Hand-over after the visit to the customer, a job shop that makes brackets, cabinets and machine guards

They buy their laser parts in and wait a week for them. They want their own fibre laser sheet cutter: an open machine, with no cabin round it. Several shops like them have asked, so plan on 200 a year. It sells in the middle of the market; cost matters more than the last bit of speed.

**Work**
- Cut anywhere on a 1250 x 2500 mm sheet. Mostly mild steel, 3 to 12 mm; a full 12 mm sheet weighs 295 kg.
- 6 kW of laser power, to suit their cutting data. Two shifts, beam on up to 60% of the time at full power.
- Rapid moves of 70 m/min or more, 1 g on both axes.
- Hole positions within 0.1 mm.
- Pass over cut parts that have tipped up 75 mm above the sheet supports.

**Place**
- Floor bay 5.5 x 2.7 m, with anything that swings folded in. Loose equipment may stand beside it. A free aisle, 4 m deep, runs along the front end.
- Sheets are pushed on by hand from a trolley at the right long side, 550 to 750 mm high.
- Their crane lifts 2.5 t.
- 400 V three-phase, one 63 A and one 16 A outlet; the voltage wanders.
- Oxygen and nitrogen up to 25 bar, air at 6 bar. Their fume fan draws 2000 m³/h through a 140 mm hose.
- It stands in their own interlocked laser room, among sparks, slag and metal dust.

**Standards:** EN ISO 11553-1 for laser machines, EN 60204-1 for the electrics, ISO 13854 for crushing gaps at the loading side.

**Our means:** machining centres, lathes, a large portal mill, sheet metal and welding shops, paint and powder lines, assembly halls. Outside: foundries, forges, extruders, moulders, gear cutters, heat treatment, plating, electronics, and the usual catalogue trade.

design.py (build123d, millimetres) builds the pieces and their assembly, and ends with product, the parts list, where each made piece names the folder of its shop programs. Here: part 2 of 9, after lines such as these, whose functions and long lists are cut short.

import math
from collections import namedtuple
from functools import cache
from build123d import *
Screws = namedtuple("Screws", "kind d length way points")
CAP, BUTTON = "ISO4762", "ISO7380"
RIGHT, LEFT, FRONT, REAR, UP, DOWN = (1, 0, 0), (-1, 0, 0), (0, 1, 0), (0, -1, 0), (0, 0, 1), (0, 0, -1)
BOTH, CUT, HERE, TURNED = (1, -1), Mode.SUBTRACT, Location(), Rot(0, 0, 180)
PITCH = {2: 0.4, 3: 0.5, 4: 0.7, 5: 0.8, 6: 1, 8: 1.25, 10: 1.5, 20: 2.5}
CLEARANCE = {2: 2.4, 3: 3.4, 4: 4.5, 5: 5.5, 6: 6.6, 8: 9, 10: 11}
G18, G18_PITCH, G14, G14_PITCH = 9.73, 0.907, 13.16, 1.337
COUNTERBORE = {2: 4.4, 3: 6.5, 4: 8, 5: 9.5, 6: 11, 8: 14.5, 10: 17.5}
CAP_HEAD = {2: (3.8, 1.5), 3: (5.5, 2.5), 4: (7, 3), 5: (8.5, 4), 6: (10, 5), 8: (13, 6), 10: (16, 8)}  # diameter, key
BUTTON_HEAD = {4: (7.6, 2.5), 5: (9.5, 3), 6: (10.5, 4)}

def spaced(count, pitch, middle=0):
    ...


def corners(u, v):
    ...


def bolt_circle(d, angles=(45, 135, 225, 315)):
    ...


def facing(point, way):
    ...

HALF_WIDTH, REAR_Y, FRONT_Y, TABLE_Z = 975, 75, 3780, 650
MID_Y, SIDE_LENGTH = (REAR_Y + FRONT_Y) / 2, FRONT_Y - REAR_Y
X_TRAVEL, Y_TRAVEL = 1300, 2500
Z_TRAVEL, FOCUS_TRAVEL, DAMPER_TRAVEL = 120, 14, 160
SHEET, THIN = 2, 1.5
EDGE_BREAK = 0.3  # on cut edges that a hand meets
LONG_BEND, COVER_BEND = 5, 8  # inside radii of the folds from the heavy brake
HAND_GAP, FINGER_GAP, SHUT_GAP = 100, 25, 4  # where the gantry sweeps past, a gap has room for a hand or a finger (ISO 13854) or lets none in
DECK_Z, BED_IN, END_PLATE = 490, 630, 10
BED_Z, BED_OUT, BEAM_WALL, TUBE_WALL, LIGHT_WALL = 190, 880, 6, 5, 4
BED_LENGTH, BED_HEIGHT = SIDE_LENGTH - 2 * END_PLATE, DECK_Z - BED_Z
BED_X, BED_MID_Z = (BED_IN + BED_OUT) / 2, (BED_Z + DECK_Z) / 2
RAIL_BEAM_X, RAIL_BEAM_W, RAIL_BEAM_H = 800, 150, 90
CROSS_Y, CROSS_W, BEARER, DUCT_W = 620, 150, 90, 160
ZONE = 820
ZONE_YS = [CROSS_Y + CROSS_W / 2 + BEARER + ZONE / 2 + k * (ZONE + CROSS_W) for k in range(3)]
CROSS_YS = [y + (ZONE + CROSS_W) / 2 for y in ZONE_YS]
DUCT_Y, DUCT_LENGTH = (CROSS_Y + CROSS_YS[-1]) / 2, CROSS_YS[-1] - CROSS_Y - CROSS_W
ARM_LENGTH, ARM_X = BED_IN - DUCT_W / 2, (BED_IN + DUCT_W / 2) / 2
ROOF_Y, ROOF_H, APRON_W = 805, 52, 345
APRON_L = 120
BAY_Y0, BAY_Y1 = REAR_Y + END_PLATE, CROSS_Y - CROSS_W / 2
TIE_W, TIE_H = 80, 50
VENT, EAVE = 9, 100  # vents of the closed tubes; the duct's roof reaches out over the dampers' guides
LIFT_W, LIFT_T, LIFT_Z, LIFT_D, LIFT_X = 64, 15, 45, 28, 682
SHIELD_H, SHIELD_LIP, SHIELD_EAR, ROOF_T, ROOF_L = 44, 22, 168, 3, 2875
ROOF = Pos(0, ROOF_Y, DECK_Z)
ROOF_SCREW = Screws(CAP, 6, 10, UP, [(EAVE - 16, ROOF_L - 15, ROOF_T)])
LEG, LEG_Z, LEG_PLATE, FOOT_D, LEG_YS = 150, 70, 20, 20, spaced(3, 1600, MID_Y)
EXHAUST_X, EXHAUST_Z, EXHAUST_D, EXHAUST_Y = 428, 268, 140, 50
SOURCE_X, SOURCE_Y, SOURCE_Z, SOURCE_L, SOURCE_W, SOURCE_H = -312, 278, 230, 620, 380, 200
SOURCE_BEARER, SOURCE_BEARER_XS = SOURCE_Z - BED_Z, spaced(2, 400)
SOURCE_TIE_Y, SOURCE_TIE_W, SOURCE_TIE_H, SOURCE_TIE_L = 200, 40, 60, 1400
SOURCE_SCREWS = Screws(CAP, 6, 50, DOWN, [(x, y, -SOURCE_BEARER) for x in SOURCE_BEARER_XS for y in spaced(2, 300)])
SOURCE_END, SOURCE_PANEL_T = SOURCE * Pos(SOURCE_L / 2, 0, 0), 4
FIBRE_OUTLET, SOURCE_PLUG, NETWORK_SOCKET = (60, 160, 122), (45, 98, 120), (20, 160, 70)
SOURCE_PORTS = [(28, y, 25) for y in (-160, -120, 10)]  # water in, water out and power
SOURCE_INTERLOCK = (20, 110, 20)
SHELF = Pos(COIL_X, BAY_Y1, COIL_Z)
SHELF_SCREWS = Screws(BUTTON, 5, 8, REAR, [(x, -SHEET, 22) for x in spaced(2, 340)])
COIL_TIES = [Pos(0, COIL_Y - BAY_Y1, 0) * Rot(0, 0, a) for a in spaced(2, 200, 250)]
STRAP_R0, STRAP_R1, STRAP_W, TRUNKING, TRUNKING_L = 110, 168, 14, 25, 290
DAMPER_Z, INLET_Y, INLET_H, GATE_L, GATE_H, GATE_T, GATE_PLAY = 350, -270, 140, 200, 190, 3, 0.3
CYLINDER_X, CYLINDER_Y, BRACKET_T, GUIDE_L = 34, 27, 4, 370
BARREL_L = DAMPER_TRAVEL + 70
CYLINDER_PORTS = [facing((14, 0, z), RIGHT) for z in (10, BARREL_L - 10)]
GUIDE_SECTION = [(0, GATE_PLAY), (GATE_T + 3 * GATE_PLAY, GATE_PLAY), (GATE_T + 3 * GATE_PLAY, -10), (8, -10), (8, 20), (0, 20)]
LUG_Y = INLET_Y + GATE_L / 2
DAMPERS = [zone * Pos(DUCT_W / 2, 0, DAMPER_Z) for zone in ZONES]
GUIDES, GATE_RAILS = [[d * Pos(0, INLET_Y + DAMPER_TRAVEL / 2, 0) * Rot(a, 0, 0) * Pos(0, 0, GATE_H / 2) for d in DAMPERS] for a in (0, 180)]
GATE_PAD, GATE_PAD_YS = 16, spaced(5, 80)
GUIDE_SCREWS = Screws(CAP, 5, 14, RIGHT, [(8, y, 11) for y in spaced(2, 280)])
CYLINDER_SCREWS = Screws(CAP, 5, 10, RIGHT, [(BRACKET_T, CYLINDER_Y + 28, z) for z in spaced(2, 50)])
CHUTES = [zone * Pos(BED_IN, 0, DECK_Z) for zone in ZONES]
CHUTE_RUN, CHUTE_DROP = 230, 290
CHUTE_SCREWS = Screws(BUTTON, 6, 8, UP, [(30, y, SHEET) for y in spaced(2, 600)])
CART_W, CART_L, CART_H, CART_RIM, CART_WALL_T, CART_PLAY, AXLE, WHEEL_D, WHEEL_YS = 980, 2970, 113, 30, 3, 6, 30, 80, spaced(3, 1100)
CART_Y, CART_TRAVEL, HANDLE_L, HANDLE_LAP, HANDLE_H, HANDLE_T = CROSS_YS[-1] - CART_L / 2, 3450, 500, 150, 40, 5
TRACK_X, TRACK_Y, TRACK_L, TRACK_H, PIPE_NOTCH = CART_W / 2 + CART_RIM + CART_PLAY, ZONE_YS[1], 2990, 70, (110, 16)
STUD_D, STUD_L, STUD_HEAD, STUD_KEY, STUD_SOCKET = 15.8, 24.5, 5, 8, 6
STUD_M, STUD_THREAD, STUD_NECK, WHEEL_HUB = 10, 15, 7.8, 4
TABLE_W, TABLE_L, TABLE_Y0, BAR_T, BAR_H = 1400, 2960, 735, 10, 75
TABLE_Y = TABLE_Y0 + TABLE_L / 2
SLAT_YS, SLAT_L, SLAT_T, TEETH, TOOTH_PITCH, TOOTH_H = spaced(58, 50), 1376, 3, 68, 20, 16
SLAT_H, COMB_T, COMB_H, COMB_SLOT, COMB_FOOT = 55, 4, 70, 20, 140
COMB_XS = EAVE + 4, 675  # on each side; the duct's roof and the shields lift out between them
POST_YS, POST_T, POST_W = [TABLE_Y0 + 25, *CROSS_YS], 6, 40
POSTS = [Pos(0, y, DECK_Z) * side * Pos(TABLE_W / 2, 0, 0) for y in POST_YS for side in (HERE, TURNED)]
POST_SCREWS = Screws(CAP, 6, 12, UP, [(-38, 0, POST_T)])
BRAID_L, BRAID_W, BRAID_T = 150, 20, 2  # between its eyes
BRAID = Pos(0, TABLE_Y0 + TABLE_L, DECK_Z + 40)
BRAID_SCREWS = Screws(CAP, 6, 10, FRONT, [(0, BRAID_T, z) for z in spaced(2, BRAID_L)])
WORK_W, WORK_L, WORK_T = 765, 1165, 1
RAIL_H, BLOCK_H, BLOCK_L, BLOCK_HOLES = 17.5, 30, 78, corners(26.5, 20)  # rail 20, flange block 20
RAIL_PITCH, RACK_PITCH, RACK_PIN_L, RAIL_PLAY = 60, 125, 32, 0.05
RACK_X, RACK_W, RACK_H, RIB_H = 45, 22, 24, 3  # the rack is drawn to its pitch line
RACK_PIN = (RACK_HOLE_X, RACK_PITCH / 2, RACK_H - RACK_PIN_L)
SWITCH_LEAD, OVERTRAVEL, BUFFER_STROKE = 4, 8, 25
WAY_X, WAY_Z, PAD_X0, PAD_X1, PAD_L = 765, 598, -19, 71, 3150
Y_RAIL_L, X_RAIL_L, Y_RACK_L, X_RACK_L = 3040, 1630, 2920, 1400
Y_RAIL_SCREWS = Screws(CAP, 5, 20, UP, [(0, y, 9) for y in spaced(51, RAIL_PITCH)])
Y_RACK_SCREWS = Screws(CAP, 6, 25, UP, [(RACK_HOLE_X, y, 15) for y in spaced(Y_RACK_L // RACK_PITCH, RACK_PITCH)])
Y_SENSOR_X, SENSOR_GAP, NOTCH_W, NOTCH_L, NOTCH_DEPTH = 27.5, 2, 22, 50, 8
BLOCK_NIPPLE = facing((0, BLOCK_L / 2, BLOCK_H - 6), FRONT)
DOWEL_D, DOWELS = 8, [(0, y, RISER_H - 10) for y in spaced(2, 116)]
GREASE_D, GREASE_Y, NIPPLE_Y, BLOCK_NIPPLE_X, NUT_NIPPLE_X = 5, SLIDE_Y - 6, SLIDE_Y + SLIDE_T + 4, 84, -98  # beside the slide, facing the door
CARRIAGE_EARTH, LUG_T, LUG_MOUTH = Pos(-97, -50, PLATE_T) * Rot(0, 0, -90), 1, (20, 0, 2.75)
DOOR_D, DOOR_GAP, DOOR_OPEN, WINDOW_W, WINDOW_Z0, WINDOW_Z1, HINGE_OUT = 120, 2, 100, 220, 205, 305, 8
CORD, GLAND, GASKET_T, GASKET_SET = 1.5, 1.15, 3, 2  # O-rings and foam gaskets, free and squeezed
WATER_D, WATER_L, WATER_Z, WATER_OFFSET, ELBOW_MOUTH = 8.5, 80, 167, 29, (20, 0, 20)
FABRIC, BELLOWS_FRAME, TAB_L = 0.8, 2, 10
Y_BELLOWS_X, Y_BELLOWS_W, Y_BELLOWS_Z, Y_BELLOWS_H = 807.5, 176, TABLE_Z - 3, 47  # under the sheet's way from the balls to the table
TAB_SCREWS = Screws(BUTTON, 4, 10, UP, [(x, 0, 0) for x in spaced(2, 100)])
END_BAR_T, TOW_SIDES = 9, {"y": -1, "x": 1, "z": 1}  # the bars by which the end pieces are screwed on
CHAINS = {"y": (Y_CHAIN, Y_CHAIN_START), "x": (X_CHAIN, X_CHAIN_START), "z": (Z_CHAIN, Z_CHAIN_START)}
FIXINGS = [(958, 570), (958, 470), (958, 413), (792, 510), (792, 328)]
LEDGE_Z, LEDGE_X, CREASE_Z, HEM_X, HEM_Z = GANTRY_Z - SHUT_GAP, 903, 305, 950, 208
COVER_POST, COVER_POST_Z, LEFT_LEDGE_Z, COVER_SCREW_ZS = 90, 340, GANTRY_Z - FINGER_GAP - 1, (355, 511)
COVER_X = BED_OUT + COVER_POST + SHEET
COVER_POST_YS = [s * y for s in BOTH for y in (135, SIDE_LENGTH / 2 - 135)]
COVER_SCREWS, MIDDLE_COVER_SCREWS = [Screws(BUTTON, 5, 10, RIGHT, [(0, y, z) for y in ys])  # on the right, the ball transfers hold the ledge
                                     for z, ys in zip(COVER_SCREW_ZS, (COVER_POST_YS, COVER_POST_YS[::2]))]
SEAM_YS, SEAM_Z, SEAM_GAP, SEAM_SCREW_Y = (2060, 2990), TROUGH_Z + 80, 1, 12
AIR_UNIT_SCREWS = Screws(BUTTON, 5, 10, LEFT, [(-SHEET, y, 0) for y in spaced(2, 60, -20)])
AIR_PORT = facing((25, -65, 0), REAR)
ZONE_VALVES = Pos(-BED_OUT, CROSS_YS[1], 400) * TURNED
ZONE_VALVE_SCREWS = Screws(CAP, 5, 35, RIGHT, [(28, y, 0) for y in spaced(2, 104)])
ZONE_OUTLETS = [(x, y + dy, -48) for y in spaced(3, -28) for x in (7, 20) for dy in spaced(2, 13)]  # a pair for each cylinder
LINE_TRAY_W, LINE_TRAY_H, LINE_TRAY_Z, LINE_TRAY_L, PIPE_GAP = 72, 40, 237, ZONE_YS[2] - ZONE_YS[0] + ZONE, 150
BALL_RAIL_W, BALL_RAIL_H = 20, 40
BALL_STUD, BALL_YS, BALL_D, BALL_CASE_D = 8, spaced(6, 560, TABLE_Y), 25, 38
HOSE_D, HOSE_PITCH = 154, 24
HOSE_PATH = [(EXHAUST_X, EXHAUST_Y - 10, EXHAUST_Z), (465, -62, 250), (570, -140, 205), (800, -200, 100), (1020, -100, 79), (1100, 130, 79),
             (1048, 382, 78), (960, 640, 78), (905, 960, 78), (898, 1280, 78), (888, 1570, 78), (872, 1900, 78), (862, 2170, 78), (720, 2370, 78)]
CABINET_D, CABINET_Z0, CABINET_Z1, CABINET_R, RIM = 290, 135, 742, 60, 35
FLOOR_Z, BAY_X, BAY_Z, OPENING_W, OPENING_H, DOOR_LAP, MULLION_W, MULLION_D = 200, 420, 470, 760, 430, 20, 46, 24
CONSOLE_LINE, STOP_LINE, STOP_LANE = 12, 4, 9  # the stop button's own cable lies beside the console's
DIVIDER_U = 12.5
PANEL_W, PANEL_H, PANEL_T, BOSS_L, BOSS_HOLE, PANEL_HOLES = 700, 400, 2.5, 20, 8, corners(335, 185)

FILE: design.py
BOARD_W, BOARD_H, BOARD_T, STANDOFF_D, STANDOFF_L = 150, 80, 1.6, 7.1, 12
BOARD = Plane((200, STANDOFF_L - PANEL_T, -155), x_dir=LEFT, z_dir=FRONT).location
BOARD_SCREWS = Screws(BUTTON, 4, 8, UP, [(x, y, BOARD_T) for x in spaced(3, BOARD_W / 2 - 6) for y in spaced(2, BOARD_H - 12)])
BOARD_PLUGS = {"inputs": (-34.5, -33), "outputs": (34.5, -33), "controller": (-34.5, 32), "supply": (20, 33), "enable": (50, 33)}
INPUTS, OUTPUTS, POLE = ("RIGHT_Y", "LEFT_Y", "X", "Z", "OIL_LEVEL", "CHILLER"), ("ZONE_1", "ZONE_2", "ZONE_3", "OXYGEN", "NITROGEN", "OIL"), 5.08
DIN_SCREWS = Screws(BUTTON, 5, 6, FRONT, [(x, 1, 0) for x in spaced(3, 280)])
CABINET_DOORS = [Pos(0, CABINET_D, BAY_Z) * Rot(0, a, 0) * Pos(BAY_X, 0, 0) for a in (0, 180)]
PAN_W, PAN_H, PAN_GAP, PAN_Y, CABINET_OPEN = OPENING_W + 2 * DOOR_LAP, OPENING_H + 2 * DOOR_LAP, 2, 12, 140  # the doors
DOOR_RIB_L, DOOR_RIB_H, DOOR_RIB_T, DOOR_RIBS = 720, 25, 3, [Pos(0, PAN_Y - THIN, z) for z in spaced(2, OPENING_H - 60)]
CABINET_PIN_X = BAY_X + PAN_W / 2 + HINGE_OUT
FILTER_HOLE, FILTER = 125, Plane((240, PAN_Y, -110), x_dir=LEFT, z_dir=FRONT).location
LOCK, LOCK_GRIP = Plane((30 - OPENING_W / 2, PAN_Y, 0), x_dir=LEFT, z_dir=FRONT).location, PAN_Y + SHEET
CAM_SCREW = Screws(BUTTON, 6, 10, DOWN, [(0, 0, -LOCK_GRIP - 4)])
SEAL_SQUEEZE = 1.9
ISOLATOR_XZ, STOP_XZ, LAMP_XZ, KEY_XZ, SOCKET_XZ = (895, 600), (895, 690), (-895, 690), (-895, 630), (-895, 570)
ISOLATOR_POLES, STOP_PLATE_D, STOP_PLATE_T = [(x, 36, 48) for x in spaced(4, 12)], 60, 1
RESET_XY = (900, 225)

# ---- Console, about the top of its arm
CONSOLE_W, CONSOLE_L, CONSOLE_T, CONSOLE_TILT, CONSOLE_BACK = 460, 510, 70, 21, -40
CONSOLE_X, CONSOLE_Y, CONSOLE_Z = -1260, 4120, 765
DESK_Y, DESK_Z, BASE_T = 250, 40, 4
CONSOLE = Pos(CONSOLE_X, CONSOLE_Y, CONSOLE_Z)
CONSOLE_SLOPE = Pos(0, CONSOLE_BACK, BASE_T) * Rot(CONSOLE_TILT, 0, 0)
VENT_XS, VENT_ZS = spaced(8, 51), spaced(15, 21, 285)
PIVOT_X, PIVOT_Y, PIVOT_Z, PIVOT_H, ARM_D, ARM_R = -HALF_WIDTH - 40, 4025, 330, 140, 50, 90
PIVOT_W, ARM_WALL, ARM_RISE, DOUBLER_T, BUSH_D, BUSH_T = 80, 8, 235, 6, 30, 3
PIVOT_SCREWS = Screws(CAP, 8, 20, RIGHT, [(PIVOT_W / 2 + SHEET + DOUBLER_T, y, PIVOT_H / 2 + z) for y, z in corners(28, 50)])
ARM_HEADING, ARM_SEAT, CONSOLE_SWING = math.degrees(math.atan2(CONSOLE_Y - PIVOT_Y, CONSOLE_X - PIVOT_X)), 20, 84
ARM = Pos(0, 0, ARM_SEAT) * Rot(0, 0, ARM_HEADING)
ARM_REACH, ARM_H = math.hypot(CONSOLE_X - PIVOT_X, CONSOLE_Y - PIVOT_Y), CONSOLE_Z - PIVOT_Z - ARM_SEAT
NOTCH_Z, ARM_STOP = PIVOT_H - 16, Rot(0, 0, CONSOLE_SWING / 2)
ARM_STOP_SCREW = Screws(CAP, 8, 10, LEFT, [(-ARM_D / 2, 0, NOTCH_Z + 8)])
ARM_PLAY, FRICTION_D, FRICTION_SCREW = 0.3, 10, facing((-ARM_D / 2, 0, PIVOT_H / 2), LEFT)
MAGNET_T = 5
REMOTE = CONSOLE_SLOPE * Plane((CONSOLE_W / 2, CONSOLE_T / 2, 200), x_dir=FRONT, z_dir=RIGHT).location
KEYBOARD, KEYBOARD_LEAD = Pos(-30, 160, DESK_Z), (-30, 62, DESK_Z)
SCREEN_W, SCREEN_H, SCREEN_Z, BEZEL_T, CONSOLE_STOP = 400, 320, 290, 5, (185, 160)
SCREEN = CONSOLE_SLOPE * Pos(0, CONSOLE_T, SCREEN_Z)
SCREEN_SCREWS = Screws(BUTTON, 4, 10, FRONT, [(x, BEZEL_T, z) for x, z in corners(SCREEN_W / 2 + 10, 120)])

# ---- Floor units
# The source sheds 2 kW for each kW of light, so this chiller carries a mean output of 2.5 kW, and its alarm contact stops the source when the water
# grows warm. For full power without pause, chillers are built larger than this case
CHILLER, CHILLER_W, CHILLER_L, CHILLER_H = Pos(-1500, 1905, 0), 420, 530, 760
CHILLER_PORTS = [(x, 540) for x in spaced(4, 55, 80)]  # head out, source out, source in, head in
ALARM_SOCKET = Pos(162, -CHILLER_L / 2 - 4, 635)
ALARM_LEAD = (22, -9, 0)
CHILLER_FAN, FAN_R, FAN_H, MAT_L, MAT_H, MAT_Z = Pos(-20, 0, CHILLER_H), 160, 40, 480, 510, 475
STABILISER, STABILISER_W, STABILISER_H, METER_Y, METER_ZS = Pos(-1460, 1090, 0), 315, 800, -75, spaced(3, 100, 595)
STABILISER_GLANDS = [(-STABILISER_W / 2 - 25, y, 160) for y in spaced(2, 120)]  # in and out
MAINS_PLUG, CHILLER_PLUG = facing((-1700, 620, 50), REAR), facing((-1860, 620, 34), REAR)  # they lie on the floor, out of the wall's sockets


# ---- Features that many pieces share
def block(x0, x1, y0, y1, z0, z1, mode=Mode.ADD):
    with Locations(((x0 + x1) / 2, (y0 + y1) / 2, (z0 + z1) / 2)):
        Box(abs(x1 - x0), abs(y1 - y0), abs(z1 - z0), mode=mode)


def rod(d, length, *starts, way=UP, mode=Mode.ADD):
    with Locations(*[facing(start, way) for start in starts or [(0, 0, 0)]]):
        Cylinder(d / 2, length, align=(Align.CENTER, Align.CENTER, Align.MIN), mode=mode)


def outline(points):
    """A sketch through corners (u, v) or (u, v, radius)."""
    if sum(a[0] * b[1] - b[0] * a[1] for a, b in zip(points, points[1:] + points[:1])) < 0:
        points = points[::-1]
    with BuildSketch() as sketch:
        Polygon(*[p[:2] for p in points], align=None)
        for radius in sorted({p[2] for p in points if len(p) > 2 and p[2]}):
            rounded = [p[:2] for p in points if p[2:] == (radius,)]
            fillet([v for v in sketch.vertices() if any(math.dist((v.X, v.Y), p) < 0.001 for p in rounded)], radius)
    return sketch.sketch


def oblong(u0, u1, v0, v1, radius=0):
    return [(u0, v0, radius), (u1, v0, radius), (u1, v1, radius), (u0, v1, radius)]


def centred(w, h, radius=0, at=(0, 0)):
    return oblong(at[0] - w / 2, at[0] + w / 2, at[1] - h / 2, at[1] + h / 2, radius)


def arch(half, z0, z1, radius):
    return [(half, z0), (half, z1, radius), (-half, z1, radius), (-half, z0)]


def symmetric(half):
    return half + [(-p[0], *p[1:]) for p in reversed(half)]


def hexagon(flats):
    return bolt_circle(flats / math.cos(math.radians(30)), range(0, 360, 60))


def folded(line, t, radius=None):
    """The section of a sheet of thickness t that is bent along its middle line; a corner may name its own inside radius."""
    ways = [(Vector(b[:2]) - Vector(a[:2])).normalized() for a, b in zip(line, line[1:])]
    sides = {1: [], -1: []}
    for point, before, after in zip(line, ways[:1] + ways, ways + ways[-1:]):
        mitre = Vector(-before.Y - after.Y, before.X + after.X) * (t / 2 / (1 + before.dot(after)))
        turn, inside = before.cross(after).Z, point[2] if len(point) > 2 else radius or t
        for s in BOTH:
            sides[s].append((point[0] + s * mitre.X, point[1] + s * mitre.Y, 0 if abs(turn) < 0.001 else inside + t * (s * turn < 0)))
    return sides[1] + sides[-1][::-1]


def prism(axis, start, end, *outlines, mode=Mode.ADD):
    """Extrudes outlines along an axis; they are drawn in (y, z), (x, z) or (x, y)."""
    plane, way = {"x": (Plane.YZ.offset(start), RIGHT), "y": (Plane.XZ.offset(-start), FRONT), "z": (Plane.XY.offset(start), UP)}[axis]
    extrude([plane * outline(points).face() for points in outlines], amount=end - start, dir=way, mode=mode)


def turned(points, mode=Mode.ADD):
    """Revolves an outline (r, z) about z."""
    revolve(Plane.XZ * outline(points), Axis.Z, mode=mode)


def box_tube(axis, w, h, wall, length, vent=None):
    prism(axis, -length / 2, length / 2, centred(w, h, 1.5 * wall))
    prism(axis, -length / 2, length / 2, centred(w - 2 * wall, h - 2 * wall, wall / 2), mode=CUT)
    if vent:
        rod(VENT, w + h, way=vent, mode=CUT)


def heads(rows, frames=(HERE,)):
    rows = [rows] if isinstance(rows, Screws) else rows
    return [frame * facing(point, row.way) for frame in frames for row in rows for point in row.points]


def drill(rows, frames, d, below, above=0):
    with Locations(*[head * Pos(0, 0, (above - below) / 2) for head in heads(rows, frames or (HERE,))]):
        Cylinder(d / 2, above + below, mode=CUT)


def clear(row, *frames, counterbore=0):
    """Clearance holes for a row of screws, repeated in each frame."""
    drill(row, frames, CLEARANCE[row.d], row.length)
    if counterbore:
        drill(row, frames, COUNTERBORE[row.d], 0, counterbore)


def tap(row, *frames):
    """Tapped holes for a row of screws, three pitches deeper than their tips."""
    drill(row, frames, row.d, row.length + 3 * PITCH[row.d])


def open_slot(slot, frame=HERE):
    extrude(frame * slot.place * outline(centred(slot.w, slot.h, slot.radius)), amount=-slot.wall, mode=CUT)


def open_notch(notch):
    extrude(notch.place * outline(arch(notch.w / 2, -notch.h / 2, notch.h / 2, notch.radius)), amount=-notch.wall, mode=CUT)


def break_edges(sheet, size, over=FINGER_GAP):
    """Chamfers the cut edges of a sheet piece that are over so long, on both sides; a size of 0 leaves it as the laser cuts it."""
    if size:
        normals = {}
        for face in sheet.faces():
            for edge in face.edges().filter_by(lambda edge: max(edge.bounding_box().size) > over):
                normals.setdefault(edge, []).append(face.normal_at(edge @ 0.5))
        chamfer([edge for edge, sides in normals.items() if sides[0].get_angle(sides[-1]) > 45], size)


def seen_from(place, *frames):
    return [place.inverse() * frame for frame in frames or (HERE,)]


def chain_screws(chain, side, t):
    """Two screws through a bracket of thickness t into the outer (-1) or inner (1) bar of a chain's end piece."""
    return Screws(BUTTON, 4, 2 * int((t + END_BAR_T) / 2), (0, side, 0), [(chain.pitch / 2, side * (chain.height / 2 + t), z) for z in spaced(2, 30)])


def chain_pose(chain, travel=0):
    """The heading of each link: a straight run from the fixed end, the bend, and a straight run to the moving end."""
    def headings(start, turn):
        return [min(max((k + 1 - start) * chain.bend, 0), turn) for k in range(chain.links)]

    def reach(start, turn, part):
        return sum(chain.pitch * part(math.radians(h)) for h in headings(start, turn))

    def root(miss, low, high):
        for _ in range(30):
            middle = (low + high) / 2
            low, high = (low, middle) if miss(middle) > 0 else (middle, high)
        return low

    def turn_for(start):
        return root(lambda turn: chain.end[1] - reach(start, turn, math.sin), 100, 220)

    start = root(lambda s: reach(s, turn_for(s), math.cos) - chain.end[0] - travel, 0, chain.links + 1 - 180 / chain.bend)
    return headings(start, turn_for(start))


def link_places(axis):
    chain, start = CHAINS[axis]
    pin, places = Vector(0, 0, 0), []
    for heading in chain_pose(chain):
        places.append(start * Pos(pin) * Rot(0, 0, heading))
        pin += Vector(chain.pitch, 0, 0).rotate(Axis.Z, heading)
    return places


def pin_places(chain, links):
    return [link * Rot(a, 0, 0) * Pos(0, 0, chain.width / 2) for link in links for a in (0, 180)]


# ---- Standard parts
@cache
def make_screw(kind, d, length):
    head, key = (CAP_HEAD if kind == CAP else BUTTON_HEAD)[d]
    high = d if kind == CAP else 0.55 * d
    crown = [(head / 2, 0.9 * high), (0.45 * head, high)] if kind == CAP else [(head / 2, 0.15 * high), (0.4 * head, 0.7 * high, d / 2), (0.65 * key, high)]
    with BuildPart() as screw:
        turned([(0, -length), (0.4 * d, -length), (d / 2, 0.1 * d - length), (d / 2, 0), (head / 2, 0), *crown, (0, high)])
        prism("z", 0.45 * high, high, hexagon(key), mode=CUT)
    return screw.part


def make_nut(d, flats, high):
    with BuildPart() as nut:
        prism("z", 0, high, hexagon(flats))
        Hole(d / 2)
    return nut.part


def make_ring(outside, bore, length):
    with BuildPart() as ring:
        rod(outside, length)
        Hole(bore / 2)
    return ring.part


def make_pin(d, length):
    with BuildPart() as pin:
        rod(d, length)
        chamfer(pin.edges().filter_by(GeomType.CIRCLE), d / 10)
    return pin.part


def make_clinch_nut():
    with BuildPart() as nut:
        turned([(2, -0.9), (2.7, -0.9), (2.7, 0), (3.95, 0), (3.95, 2), (2, 2)])
    return nut.part


def make_grommet(hole, wall, bore, lip=3):
    """Its groove takes a wall from z = 0 down; the tapered lip is pushed through."""
    r, lip = hole / 2, min(lip, hole / 10)
    with BuildPart() as grommet:
        turned([(bore / 2, 2), (r + 3, 2, 1), (r + 3, 0), (r, 0), (r, -wall), (r + lip, -wall), (r - 0.5, -wall - 2), (bore / 2, -wall - 2)])
    return grommet.part


def make_slot_grommet(slot):
    """It is slit, to go round lines that are laid already."""
    w, h, radius, wall, _ = slot
    with BuildPart() as grommet:
        prism("z", -wall, 0, centred(w, h, radius))
        for z in (-wall - THIN, 0):
            prism("z", z, z + THIN, centred(w + 8, h + 8, radius + 4))
        prism("z", -wall - THIN, THIN, centred(w - 4, h - 4, radius - 2), mode=CUT)
        block(0, w, -0.2, 0.2, -wall - THIN, THIN, CUT)
    return grommet.part


def make_edge_trim(notch):
    """Clips on three edges of a notch, and leaves its mouth open."""
    w, h, radius, wall, _ = notch
    with BuildPart() as trim:
        prism("z", -wall, 0, arch(w / 2, -h / 2, h / 2, radius))
        for z in (-wall - THIN, 0):
            prism("z", z, z + THIN, arch(w / 2 + 4, -h / 2, h / 2 + 4, radius + 4))
        prism("z", -wall - THIN, THIN, arch(w / 2 - 2, -h / 2, h / 2 - 2, radius - 2), mode=CUT)
    return trim.part


def make_o_ring(bore):
    with BuildPart() as ring:
        Torus((bore + CORD) / 2, CORD / 2)
    return ring.part


def make_set_screw(d, length, key):
    with BuildPart() as screw:
        turned([(0, -length), (0.38 * d, -length), (d / 2, 0.12 * d - length), (d / 2, 0), (0, 0)])
        prism("z", -0.9 * key, 0, hexagon(key), mode=CUT)
    return screw.part


def make_gland(d, cable, second=0):
    with BuildPart() as gland:
        turned([(0, -10), (d / 2, -10), (d / 2, d + 8, 4), (0, d + 8)])
        prism("z", 0, 5, hexagon(1.2 * d))
        prism("z", 9, d + 2, hexagon(1.2 * d))
        Hole(cable / 2)
        if second:
            with Locations((0, STOP_LANE)):
                Hole(second / 2)
    return gland.part


def make_compression_fitting():
    with BuildPart() as fitting:
        turned([(0, -6), (G18 / 2, -6), (G18 / 2, 0), (5, 0), (5, 18), (0, 18)])  # G1/8 male, copper pipe 6
        prism("z", 0, 5, hexagon(13))
        prism("z", 8, 18, hexagon(12))
        rod(6, 15, (0, 0, 3), mode=CUT)
        Hole(2)
    return fitting.part


def make_elbow_fitting(tube):
    """Its body swivels on the threaded stem."""
    reach, _, high = ELBOW_MOUTH
    with BuildPart() as fitting:
        turned([(0, -6), (G18 / 2, -6), (G18 / 2, 0), (6.5, 0), (6.5, high + 8, 2), (0, high + 8)])  # G1/8 male
        prism("z", 0, 7, hexagon(14))
        rod(tube + 4, reach, (0, 0, high), way=RIGHT)
        rod(tube - 1.5, high + 10, (0, 0, -6), mode=CUT)
        rod(tube - 1, reach, (0, 0, high), way=RIGHT, mode=CUT)
    return fitting.part


def make_earth_stud():
    with BuildPart() as stud:
        turned([(0, 0), (7, 0), (7, 3), (3, 3), (3, 12.4), (2.4, 13), (0, 13)])
    return stud.part


def make_flange_nut():
    with BuildPart() as nut:
        turned([(0, 0), (7, 0), (7, 1.1), (5, 2), (0, 2)])
        prism("z", 0, 6, hexagon(10))
        Hole(6 / 2)
    return nut.part


def make_cable_lug(screw):
    with BuildPart() as lug:
        rod(12, LUG_T)
        block(0, 12, -2.5, 2.5, 0, LUG_T)
        rod(5.4, 10, LUG_MOUTH, way=LEFT)
        Hole(screw / 2 + 0.2)
    return lug.part


# ---- Bed
def make_side_beam():
    with BuildPart() as beam:
        box_tube("y", BED_OUT - BED_IN, BED_HEIGHT, BEAM_WALL, BED_LENGTH, vent=RIGHT)
        right = Pos(BED_X, MID_Y, BED_MID_Z)
        tap(CHUTE_SCREWS, *seen_from(right, *CHUTES[::2]))
        tap(POST_SCREWS, *seen_from(right, *POSTS[::2]))
    return beam.part


def make_mirrored(piece):
    with BuildPart() as other_hand:
        add(piece)
        mirror(about=Plane.YZ, mode=Mode.REPLACE)
    return other_hand.part


def make_left_side_beam():
    with BuildPart() as beam:
        add(make_mirrored(make_side_beam()))
        tap(ZONE_VALVE_SCREWS, *seen_from(Pos(-BED_X, MID_Y, BED_MID_Z), ZONE_VALVES))
    return beam.part


def make_lifting_lug():
    """Takes a shackle of 2 t."""
    with BuildPart() as lug:
        prism("y", -LIFT_T / 2, LIFT_T / 2, arch(LIFT_W / 2, 0, LIFT_Z + LIFT_W / 2, LIFT_W / 2 - 2))
        rod(LIFT_D, LIFT_T, (0, -LIFT_T / 2, LIFT_Z), way=FRONT, mode=CUT)
    return lug.part


def make_rail_beam():
    with BuildPart() as beam:
        box_tube("y", RAIL_BEAM_W, RAIL_BEAM_H, BEAM_WALL, BED_LENGTH, vent=RIGHT)
    return beam.part


def way_holes(way, rail_screws, rack_screws):
    tap(rail_screws, way)
    tap(rack_screws, way)
    with Locations(way * Pos(0, 0, -2)):
        rod(DOWEL_D, RACK_PIN_L, RACK_PIN, mode=CUT)


def limit_notches():
    return [centred(NOTCH_W, NOTCH_L, 7, (Y_SENSOR_X, y)) for y in spaced(2, Y_TRAVEL + NOTCH_L + 2 * SWITCH_LEAD)]


def make_way_pad():
    """Seats of rail and rack, milled after welding; both bear against the rib between them."""
    with BuildPart() as pad:
        block(PAD_X0, PAD_X1, -PAD_L / 2, PAD_L / 2, DECK_Z + RAIL_BEAM_H - WAY_Z, 0)
        block(10, RACK_X, -Y_RAIL_L / 2, Y_RAIL_L / 2, 0, RIB_H)
        prism("z", RIB_H - NOTCH_DEPTH, RIB_H, *limit_notches(), mode=CUT)
        way_holes(HERE, Y_RAIL_SCREWS, Y_RACK_SCREWS)
    return pad.part


def make_end_plate():
    """Closes both beams, and carries the end of a bellows and the rear cover or the cabinet."""
    inner, outer, edge, top = BED_IN - Y_BELLOWS_X, COVER_X - 4 - Y_BELLOWS_X, Y_BELLOWS_W / 2, Y_BELLOWS_Z - BELLOWS_FRAME
    side = BED_OUT + 8 - Y_BELLOWS_X
    with BuildPart() as plate:
        prism("y", -END_PLATE / 2, END_PLATE / 2, [(inner, BED_Z), (side, BED_Z), (side, 320), (outer, 390), (outer, 595), (edge, 595),
                                                   (edge, top), (-edge, top), (-edge, DECK_Z), (inner, DECK_Z)])
        rod(6, END_PLATE, *[(x - Y_BELLOWS_X, -END_PLATE / 2, z) for x, z in FIXINGS], way=FRONT, mode=CUT)
        tap(TAB_SCREWS, Pos(0, 0, Y_BELLOWS_Z))
    return plate.part


def make_rear_cross_member():
    """Leads the fume from the centre duct to the exhaust pipe."""
    with BuildPart() as member:
        box_tube("x", CROSS_W, BED_HEIGHT, TUBE_WALL, 2 * BED_IN)
        prism("y", 0, CROSS_W, centred(DUCT_W - 20, BED_HEIGHT - 40, 10), mode=CUT)
        rod(EXHAUST_D - 2 * SHEET, CROSS_W, (EXHAUST_X, 0, EXHAUST_Z - BED_MID_Z), way=REAR, mode=CUT)
        tap(SHELF_SCREWS, *seen_from(Pos(0, CROSS_Y, BED_MID_Z), SHELF))
    return member.part


def make_front_cross_member():
    with BuildPart() as member:
        box_tube("x", CROSS_W, BED_HEIGHT, TUBE_WALL, 2 * BED_IN, vent=DOWN)
        for row, frame in ((ROOF_SCREW, ROOF), (BRAID_SCREWS, BRAID)):
            tap(row, *seen_from(Pos(0, CROSS_YS[-1], BED_MID_Z), frame))
    return member.part


def make_cross_arm():
    with BuildPart() as arm:
        box_tube("x", CROSS_W, BED_HEIGHT, TUBE_WALL, ARM_LENGTH, vent=DOWN)
    return arm.part


def make_table_bearer():
    with BuildPart() as bearer:
        box_tube("x", BEARER, BEARER, LIGHT_WALL, ARM_LENGTH, vent=DOWN)
    return bearer.part


def make_centre_duct():
    middle = Pos(0, DUCT_Y, BED_MID_Z)
    with BuildPart() as duct:
        box_tube("y", DUCT_W, BED_HEIGHT, TUBE_WALL, DUCT_LENGTH)
        for s in BOTH:
            prism("x", 0, s * DUCT_W, *[centred(DAMPER_TRAVEL, INLET_H, 10, (y + s * INLET_Y - DUCT_Y, DAMPER_Z - BED_MID_Z)) for y in ZONE_YS], mode=CUT)
        tap(GUIDE_SCREWS, *seen_from(middle, *GUIDES))
        tap(CYLINDER_SCREWS, *seen_from(middle, *DAMPERS))
    return duct.part


def ridge(eave, foot, high):
    return folded([(-eave, ROOF_T / 2), (-foot, ROOF_T / 2), (0, high), (foot, ROOF_T / 2), (eave, ROOF_T / 2)], ROOF_T, LONG_BEND)


def make_duct_roof():
    """A wearing ridge that keeps the beam off the duct and the front cross member, and sheds slag clear of the dampers."""
    with BuildPart() as roof:
        prism("y", 0, ROOF_L, ridge(EAVE, DUCT_W / 2 - 18, ROOF_H))
        clear(ROOF_SCREW)
    return roof.part


def make_apron():
    """Keeps sparks from the bay of the source."""
    with BuildPart() as apron:
        prism("x", -APRON_W, 0, folded([(-20, ROOF_T / 2), (APRON_L, ROOF_T / 2), (APRON_L, -25)], ROOF_T))
    return apron.part


def make_cross_shield():
    """A wearing ridge that lies loose between two combs. Its lips hang over a cross member, and its ear covers the weld and the side beam between two chutes."""
    inner, outer, lip_end = COMB_XS[0] + COMB_T, COMB_XS[1] - COMB_T, BED_IN - 15
    foot, edge, lip = CROSS_W / 2 - 26, CROSS_W / 2 - 6, CROSS_W / 2 + ROOF_T
    with BuildPart() as shield:
        prism("x", inner, outer, ridge(edge, foot, SHIELD_H))
        for s in BOTH:
            prism("x", inner, lip_end, folded([(s * edge, ROOF_T / 2), (s * lip, ROOF_T / 2), (s * lip, -SHIELD_LIP)], ROOF_T, LONG_BEND))
            block(lip_end + 4, outer, s * edge, s * SHIELD_EAR / 2, 0, ROOF_T)
    return shield.part


def make_bay_tie():
    with BuildPart() as tie:
        box_tube("x", TIE_W, TIE_H, LIGHT_WALL, 2 * BED_IN, vent=DOWN)
    return tie.part


def make_bay_spine():
    with BuildPart() as spine:
        box_tube("y", DUCT_W, TIE_H, LIGHT_WALL, BAY_Y1 - BAY_Y0 - TIE_W, vent=DOWN)
    return spine.part


def make_source_bearer():
    with BuildPart() as bearer:
        box_tube("y", SOURCE_BEARER, SOURCE_BEARER, LIGHT_WALL, BAY_Y1 - BAY_Y0)
        clear(SOURCE_SCREWS, Pos(SOURCE_BEARER_XS[0], SOURCE_Y - (BAY_Y0 + BAY_Y1) / 2, SOURCE_BEARER / 2))
    return bearer.part


def make_source_tie():
    """Lies under both side beams, and carries the rear ends of the source's bearers."""
    with BuildPart() as tie:
        box_tube("x", SOURCE_TIE_W, SOURCE_TIE_H, LIGHT_WALL, SOURCE_TIE_L)
    return tie.part


def make_exhaust_pipe():
    return make_ring(EXHAUST_D, EXHAUST_D - 2 * SHEET, BAY_Y1 - EXHAUST_Y)


def make_leg():
    with BuildPart() as leg:
        box_tube("z", LEG, LEG, BEAM_WALL, BED_Z - LEG_Z)
    return leg.part


def make_leg_plate():
    with BuildPart() as plate:
        prism("z", -LEG_PLATE, 0, centred(LEG + 20, LEG + 20, 10))
        Hole(FOOT_D / 2)  # M20
    return plate.part


def make_levelling_foot():
    with BuildPart() as foot:
        turned([(0, 0), (55, 0), (55, 8), (20, 18), (10, 18), (10, 130), (0, 130)])
        prism("z", 18, 28, hexagon(24))
        prism("z", LEG_Z - LEG_PLATE - 18, LEG_Z - LEG_PLATE, hexagon(30))  # lock nut
    return foot.part


def make_cover_post(screws=tuple((0, z) for z in COVER_SCREW_ZS)):
    depth, top = COVER_POST, LEDGE_Z - SHEET - BALL_RAIL_H
    with BuildPart() as post:
        prism("z", COVER_POST_Z, top, oblong(-SHEET - depth, -SHEET, -25, 25, 1.5 * TUBE_WALL))
        prism("z", COVER_POST_Z, top, oblong(TUBE_WALL - SHEET - depth, -SHEET - TUBE_WALL, TUBE_WALL - 25, 25 - TUBE_WALL, TUBE_WALL / 2), mode=CUT)
        tap(COVER_SCREWS._replace(points=[(0, y, z) for y, z in screws]))
    return post.part


def make_seam_post():
    """Two sheets of the left side meet on it."""
    return make_cover_post([(s * SEAM_SCREW_Y, z) for s in BOTH for z in COVER_SCREW_ZS])


def make_ball_rail():
    """Lies on the right cover posts, and carries the ball transfers through the cover's ledge."""
    with BuildPart() as rail:
        Box(BALL_RAIL_W, 2 * max(COVER_POST_YS) + 65, BALL_RAIL_H)
        rod(BALL_STUD, BALL_RAIL_H, *[(0, y - MID_Y, 0) for y in BALL_YS], mode=CUT)  # M8
    return rail.part


def tray_section(radius=SHEET):
    wall = (LINE_TRAY_W - SHEET) / 2
    return folded(symmetric([(wall, LINE_TRAY_H), (wall, SHEET / 2)]), SHEET, radius)


def make_line_tray():
    """The air pipes and the chiller's cable drop through the gap in its inner side."""
    with BuildPart() as tray:
        prism("y", -LINE_TRAY_L / 2, LINE_TRAY_L / 2, tray_section(LONG_BEND))
        prism("z", 0, LINE_TRAY_H, oblong(4 - DIVIDER_U, LINE_TRAY_W, *spaced(2, PIPE_GAP, CROSS_YS[1] - ZONE_YS[1]), 4), mode=CUT)
        prism("z", 0, SHEET, *[centred(4, 10, 1.5, (x, y)) for x in (-19, -6, 19) for y in spaced(9, 320)], mode=CUT)  # for cable ties
    return tray.part


def make_divider(length):
    """Stands on edge in a tray, and parts power from signals."""
    with BuildPart() as divider:
        prism("x", -SHEET / 2, SHEET / 2, arch(length / 2, SHEET, LINE_TRAY_H, 10))
    return divider.part


def make_tube_strap():
    with BuildPart() as strap:
        prism("y", -10, 10, folded(symmetric([(66, -SHEET / 2), (48, -SHEET / 2), (48, -15)]), SHEET))
    return strap.part


def make_cart_track(edge_break=EDGE_BREAK):
    """Guides the cart by its rim, and shuts the zones off from the room."""
    (wide, deep), wall = PIPE_NOTCH, TRACK_X + SHEET / 2
    with BuildPart() as track:
        prism("y", -TRACK_L / 2, TRACK_L / 2, folded([(BED_IN, -SHEET / 2), (wall, -SHEET / 2), (wall, -TRACK_H)], SHEET, LONG_BEND))
        prism("x", TRACK_X, BED_IN, centred(wide, 2 * deep, 4, (TRACK_Y - CROSS_YS[1], 0)), mode=CUT)
        break_edges(track.part, edge_break)
    return track.part


def make_cart_stop():
    with BuildPart() as stop:
        block(-40, 40, -20, 0, -60, 0)
    return stop.part


# ---- Rear bay
def make_laser_source():
    with BuildPart() as source:
        prism("x", -SOURCE_L / 2, SOURCE_L / 2, arch(SOURCE_W / 2, 0, SOURCE_H, 4))
        tap(SOURCE_SCREWS)
    return source.part

def make_source_panel():
    """The end of the source: fibre outlet, network socket, and elbows for water, power and the interlock that point down."""
    with BuildPart() as panel:
        prism("x", 0, SOURCE_PANEL_T, arch(SOURCE_W / 2, 0, SOURCE_H, 4))
        rod(30, 25, (0, *FIBRE_OUTLET[1:]), way=RIGHT)
        rod(16, FIBRE_OUTLET[0], FIBRE_OUTLET, way=LEFT)
        prism("x", 0, NETWORK_SOCKET[0], centred(16, 14, 2, NETWORK_SOCKET[1:]))
        for x, y, z in SOURCE_PORTS:
            rod(30, x + 15, (0, y, z + 35), way=RIGHT)
            rod(24, 35, (x, y, z))
        x, y, z = SOURCE_INTERLOCK
        rod(16, x + 9, (0, y, z + 25), way=RIGHT)
        rod(12, 25, SOURCE_INTERLOCK)
    return panel.part


def make_source_plug():
    reach, y, z = SOURCE_PLUG
    with BuildPart() as plug:
        prism("z", z - 18, z + 18, [(x, y + dy, *r) for dy, x, *r in symmetric([(28, SOURCE_PANEL_T), (28, reach - 14, 4), (14, reach, 4)])])
    return plug.part


def make_coil_shelf():
    """Its side flanges bear on the cross member under the screws."""
    with BuildPart() as shelf:
        prism("x", -192, 192, folded([(-20, -SHEET / 2), (-SHEET / 2, -SHEET / 2), (-SHEET / 2, 36)], SHEET))
        prism("y", -380, -8, folded(arch(200 - SHEET / 2, -24, -SHEET / 2, SHEET), SHEET))
        for s in BOTH:
            block(s * 200, s * (200 - SHEET), -8, 0, -24, -8)
        clear(SHELF_SCREWS)
        with Locations(*[tie * Pos(r, 0, 0) for tie in COIL_TIES for r in (STRAP_R0 - 1, STRAP_R1 + 1)]):
            Box(3, STRAP_W + 0.5, 4 * SHEET, mode=CUT)
    return shelf.part


def make_coil_tie():
    with BuildPart() as tie:
        prism("y", -STRAP_W / 2, STRAP_W / 2, [(STRAP_R0 - 1, -SHEET - THIN, 2), (STRAP_R1 + 1, -SHEET - THIN, 2), (STRAP_R1 + 1, 64, 12), (STRAP_R0 - 1, 64, 12)])
        prism("y", -STRAP_W / 2, STRAP_W / 2, [(STRAP_R0 + 0.5, -SHEET), (STRAP_R1 - 0.5, -SHEET), (STRAP_R1 - 0.5, 62.5, 10.5), (STRAP_R0 + 0.5, 62.5, 10.5)], mode=CUT)
    return tie.part


def make_trunking(length):
    with BuildPart() as trunking:
        box_tube("y", TRUNKING, TRUNKING, THIN, length)
    return trunking.part


# ---- Extraction
def make_damper_gate():
    face = GATE_PLAY + GATE_T
    with BuildPart() as gate:
        prism("x", GATE_PLAY, face, oblong(-GATE_L, -8, -GATE_H / 2, GATE_H / 2, 3))
        prism("z", -20, 20, folded([(face - GATE_T / 2, -20), (face - GATE_T / 2, -GATE_T / 2), (CYLINDER_X + 16, -GATE_T / 2)], GATE_T))
        rod(10.5, GATE_T, (CYLINDER_X, 0, 0), way=REAR, mode=CUT)
    return gate.part


def make_damper_guide():
    with BuildPart() as guide:
        prism("y", -GUIDE_L / 2, GUIDE_L / 2, GUIDE_SECTION)
        clear(GUIDE_SCREWS)
    return guide.part


def make_gate_rail():
    """The lower guide stands off the duct on five pads, between which slag falls through."""
    edges = [-GUIDE_L / 2, *[y + s * GATE_PAD / 2 for y in GATE_PAD_YS for s in (-1, 1)], GUIDE_L / 2]
    with BuildPart() as rail:
        prism("y", -GUIDE_L / 2, GUIDE_L / 2, GUIDE_SECTION)
        prism("x", 0, GATE_T + 3 * GATE_PLAY, *[oblong(a, b, 0, 20) for a, b in zip(edges[::2], edges[1::2])], mode=CUT)
    return rail.part


def make_cylinder_hood():
    """Keeps beam and slag off a cylinder."""
    with BuildPart() as hood:
        prism("y", 0, CYLINDER_Y + BARREL_L + 23, folded([(ROOF_T / 2, 122), (ROOF_T / 2, 97), (CYLINDER_X + 34, 52)], ROOF_T))
    return hood.part


def make_cylinder_bracket():
    heel = CYLINDER_Y - BRACKET_T / 2
    with BuildPart() as bracket:
        prism("z", -35, 35, folded([(BRACKET_T / 2, CYLINDER_Y + 42), (BRACKET_T / 2, heel), (CYLINDER_X + 22, heel)], BRACKET_T))
        rod(22.3, BRACKET_T, (CYLINDER_X, CYLINDER_Y, 0), way=REAR, mode=CUT)  # mini bracket, ISO 6432
        clear(CYLINDER_SCREWS)
    return bracket.part


def make_cylinder_barrel():
    """ISO 6432, bore 25; the mounting face is at z = 0 and the rod leaves downward."""
    length = BARREL_L
    with BuildPart() as barrel:
        turned([(5.05, -22), (11, -22), (11, 0), (15, 0), (15, 20), (13.5, 20), (13.5, length - 20), (15, length - 20), (15, length), (0, length),
                (0, length - 20), (12.55, length - 20), (12.55, 20), (5.05, 20)])
        with Locations(*CYLINDER_PORTS):
            rod(16, 2, mode=CUT)
            rod(G18, 7.5, way=DOWN, mode=CUT)  # G1/8 port
        rod(3, length - 20, (8, 0, 10), mode=CUT)
    return barrel.part


def make_cylinder_rod():
    with BuildPart() as piston:
        turned([(0, LUG_Y - CYLINDER_Y - 13), (5, LUG_Y - CYLINDER_Y - 13), (5, 20), (12.5, 20), (12.5, 50), (0, 50)])
    return piston.part


def make_air_unit():
    """Lockable dump valve and filter regulator with bowl and gauge; the air passes along +y."""
    with BuildPart() as unit:
        prism("z", -22, 22, oblong(0, 50, -65, 25, 4))
        with Locations((25, 0, 0)):
            rod(40, 105, way=DOWN)
            rod(10, 120, way=DOWN)  # drain
            rod(32, 68)
            rod(28, 44, (0, -45, 0))
            rod(14, 45, way=FRONT)  # push-in 6
            rod(40, 47, way=RIGHT)
        block(21, 29, -63, -27, 44, 56)
        with Locations(AIR_PORT):
            rod(G14, 14, way=DOWN, mode=CUT)  # G1/4 port
        tap(AIR_UNIT_SCREWS)
    return unit.part


def make_zone_valves():
    """Three 5/2 valves on a manifold with twin outlets and throttled silencers."""
    with BuildPart() as valves:
        block(0, 28, -60, 60, -30, 30)
        for y in spaced(3, 28):
            block(28, 54, y - 11, y + 11, -34, 36)
            block(30, 58, y - 10, y + 10, 36, 72)  # solenoid
        rod(11, 18, *ZONE_OUTLETS)
        rod(14, 20, (14, 60, 0), way=FRONT)  # push-in 6
        rod(13, 28, *[(14, -60, z) for z in spaced(2, 32)], way=REAR)
        block(4, 24, -58, -42, 30, 50)  # plug
        clear(ZONE_VALVE_SCREWS)
    return valves.part


def make_chute():
    with BuildPart() as chute:
        prism("y", 10 - ZONE / 2, ZONE / 2 - 10, folded([(48, SHEET / 2), (-4, SHEET / 2), (-CHUTE_RUN, -CHUTE_DROP), (-CHUTE_RUN, -CHUTE_DROP - 20)], SHEET))
        clear(CHUTE_SCREWS)
    return chute.part


def make_cart_tub(edge_break=EDGE_BREAK):
    """It rolls on the floor; its rims taper at the rear to find the way between the tracks."""
    wall, rim, top, rear = (CART_W - THIN) / 2, CART_W / 2 + CART_RIM, CART_H - THIN / 2, -CART_L / 2
    with BuildPart() as tub:
        prism("y", rear, -rear, folded(symmetric([(rim, top), (wall, top), (wall, THIN / 2)]), THIN, LONG_BEND))
        prism("z", CART_H - THIN, CART_H, *[[(s * rim, rear + 100), (s * rim, rear), (s * (rim - 15), rear)] for s in BOTH], mode=CUT)
        break_edges(tub.part, edge_break)
    return tub.part


def make_cart_axle():
    with BuildPart() as axle:
        Box(CART_W, AXLE, AXLE)
        for s in BOTH:
            rod(STUD_M, STUD_THREAD + 5, (s * CART_W / 2, 0, 0), way=(-s, 0, 0), mode=CUT)  # M10
    return axle.part


def make_cart_wall():
    with BuildPart() as wall:
        prism("y", -CART_WALL_T / 2, CART_WALL_T / 2, arch(CART_W / 2 - THIN, CART_H, THIN, LONG_BEND))
    return wall.part


def make_cart_handle(edge_break=EDGE_BREAK):
    """A bow that reaches out under the cabinet."""
    with BuildPart() as handle:
        prism("z", -HANDLE_H, 0, folded(arch((CART_W + HANDLE_T) / 2, -HANDLE_LAP, HANDLE_L, 6), HANDLE_T))
        break_edges(handle.part, edge_break)
    return handle.part


def make_wheel_stud():
    top, r, neck = STUD_L + STUD_HEAD, STUD_M / 2, STUD_NECK / 2
    with BuildPart() as stud:
        turned([(0, -STUD_THREAD), (r - 1, -STUD_THREAD), (r, 1 - STUD_THREAD), (r, -3), (neck, -3), (neck, 0), (STUD_D / 2, 0), (STUD_D / 2, STUD_L),
                (10.5, STUD_L), (10.5, top - 0.5), (10, top), (0, top)])  # M10
        prism("z", top - STUD_SOCKET, top, hexagon(STUD_KEY), mode=CUT)
        rod(STUD_KEY, STUD_SOCKET + 3, (0, 0, top), way=DOWN, mode=CUT)
    return stud.part


def make_wheel():
    bore, face, floor = STUD_D / 2 + 0.1, STUD_L + STUD_HEAD, STUD_L - 0.2
    with BuildPart() as wheel:
        turned([(bore, 0.2), (14, 0.2), (14, WHEEL_HUB, 2), (WHEEL_D / 2, WHEEL_HUB, 2), (WHEEL_D / 2, face, 2), (12, face), (12, floor), (bore + 0.5, floor), (bore, floor - 0.5)])
    return wheel.part


def make_exhaust_hose():
    """Wire-ribbed hose; it loops round the rear corner and ends under the bed, where the shop's fan takes over."""
    start = Vector(HOSE_PATH[0])
    path = Edge.make_spline([Vector(p) - start for p in HOSE_PATH], tangents=[Vector(REAR), Vector(-0.8, 0.6, 0)], scale=False)
    count = 2 * round(path.length / HOSE_PITCH)
    stations = [Plane(path @ (k / count), x_dir=(path % (k / count)).cross(Vector(UP)), z_dir=path % (k / count)) for k in range(count + 1)]
    stations = [stations[0].offset(-50), *stations]

    def skin(wall):
        rings = [Edge.make_circle(wall + (HOSE_D / 2 - THIN if k and k % 2 == 0 else EXHAUST_D / 2), station) for k, station in enumerate(stations)]
        return rings, [Face.make_surface_from_curves(a, b) for a, b in zip(rings, rings[1:])]

    (outer, ribs), (inner, bore) = skin(THIN), skin(0)
    with BuildPart() as hose:
        add(Solid(Shell([*ribs, *bore, *[Face(Wire([outer[k]]), [Wire([inner[k]])]) for k in (0, -1)]])), clean=False)
    return hose.part


def make_hose_clip():
    with BuildPart() as clip:
        rod(EXHAUST_D + 5, 12)
        block(EXHAUST_D / 2, EXHAUST_D / 2 + 13, -12, 12, 0, 12)
        Hole(EXHAUST_D / 2 + 1.5)
    return clip.part


# ---- Table
def make_table_end_bar():
    with BuildPart() as bar:
        block(-TABLE_W / 2, TABLE_W / 2, -BAR_T / 2, BAR_T / 2, -BAR_H, 0)
    return bar.part


def make_table_front_bar():
    with BuildPart() as bar:
        add(make_table_end_bar())
        tap(BRAID_SCREWS, *seen_from(Pos(0, TABLE_Y0 + TABLE_L - BAR_T / 2, TABLE_Z), BRAID))
    return bar.part


def make_bonding_braid():
    """Joins the table to the bed, for the return of the height sensor's signal."""
    end, eye, face = BRAID_L / 2 + 10, BRAID_L / 2 - 15, BRAID_T / 2
    with BuildPart() as braid:
        prism("x", -BRAID_W / 2, BRAID_W / 2, folded([(face, -end), (face, -eye), (12, 0, 120), (face, eye), (face, end)], BRAID_T, 10))
        clear(BRAID_SCREWS)
    return braid.part


def make_table_side_bar():
    with BuildPart() as bar:
        block(-BAR_T / 2, BAR_T / 2, BAR_T - TABLE_L / 2, TABLE_L / 2 - BAR_T, -BAR_H, 0)
    return bar.part


def make_comb():
    """Holds the slats upright in slots that are left bare; its feet stand on the bed at each cross member, astride the table's posts."""
    end, top, deck = TABLE_L / 2 - BAR_T, COMB_SLOT - SLAT_H, DECK_Z - TABLE_Z
    with BuildPart() as comb:
        prism("x", -COMB_T / 2, COMB_T / 2, [(-end, top), (-end, -BAR_H), (200 - end, top - COMB_H), (end, top - COMB_H), (end, top)])
        prism("x", -COMB_T / 2, COMB_T / 2, *[oblong(*spaced(2, COMB_FOOT, y - TABLE_Y), deck, top - COMB_H) for y in CROSS_YS])
        prism("x", -COMB_T / 2, COMB_T / 2, *[centred(POST_W + 4, 2 * POST_T + 4, 2, (y - TABLE_Y, deck)) for y in CROSS_YS], mode=CUT)
        prism("x", -COMB_T / 2, COMB_T / 2, *[centred(SLAT_T + 0.4, 2 * COMB_SLOT, 0, (y, top)) for y in SLAT_YS], mode=CUT)
    return comb.part


def make_table_post():
    with BuildPart() as post:
        prism("y", -POST_W / 2, POST_W / 2, folded([(-55, POST_T / 2), (-BAR_T / 2, POST_T / 2), (-BAR_T / 2, TABLE_Z - BAR_H - DECK_Z)], POST_T, 8))
        clear(POST_SCREWS)
    return post.part


def make_slat():
    """Its teeth lie a quarter pitch off the middle, so that every other slat, turned round, staggers them."""
    root, flank = -TOOTH_H, TOOTH_PITCH / 2
    tips = spaced(TEETH, TOOTH_PITCH, TOOTH_PITCH / 4)
    teeth = [p for x in tips for p in ((x - flank, root), (x - 0.75, 0), (x + 0.75, 0))]
    with BuildPart() as slat:
        prism("y", -SLAT_T / 2, SLAT_T / 2, [(-SLAT_L / 2, -SLAT_H), (-SLAT_L / 2, root), *teeth, (tips[-1] + flank, root), (SLAT_L / 2, root), (SLAT_L / 2, -SLAT_H)])
    return slat.part


def make_work_sheet():
    with BuildPart() as sheet:
        prism("z", 0, WORK_T, centred(WORK_W, WORK_L))
    return sheet.part


# ---- Ways and rack drives
def rail_section(w, h, play=0):
    side, waist = w / 2 + play, 0.325 * w + play
    return symmetric([(side, -play), (side, 0.28 * h + play), (waist, 0.45 * h + play), (waist, 0.6 * h - play), (side, 0.75 * h - play), (side, h - 2), (side - 2, h + play)])


def make_rail(w, h, length, screws):
    with BuildPart() as rail:
        prism("y", -length / 2, length / 2, rail_section(w, h))
        drill(screws, (), 0.3 * w, h)
        drill(screws, (), 0.4 * w + 1.5, 0, h)
    return rail.part


def make_rail_block(elbow=False):
    with BuildPart() as carriage:
        block(-22, 22, -BLOCK_L / 2, BLOCK_L / 2, 4.6, BLOCK_H - 0.5)
        block(-31.5, 31.5, -25, 25, 20, BLOCK_H)
        prism("y", -BLOCK_L, BLOCK_L, rail_section(20, RAIL_H, RAIL_PLAY), mode=CUT)
        rod(6, 10, *[(x, y, 20) for x, y in BLOCK_HOLES], mode=CUT)
        with Locations(BLOCK_NIPPLE):
            if elbow:
                block(-4, 4, -4, 4, 0, 12)  # swivel elbow for tube 4
            else:
                rod(8, 12)  # push-in 4
    return carriage.part


def grease_pipe(nipple, *corners_before):
    """A pipe with elbows at its corners that ends in a grease nipple."""
    points = [*map(Vector, corners_before), nipple.position]
    for start, end in zip(points, points[1:]):
        rod(GREASE_D - 1, (end - start).length, start, way=end - start)
    with Locations(*points[1:-1]):
        Box(GREASE_D + 1, GREASE_D + 1, GREASE_D + 1)
    with Locations(nipple):
        rod(GREASE_D + 2, 4, (0, 0, -11))
        rod(GREASE_D + 1.5, 4, (0, 0, -4))
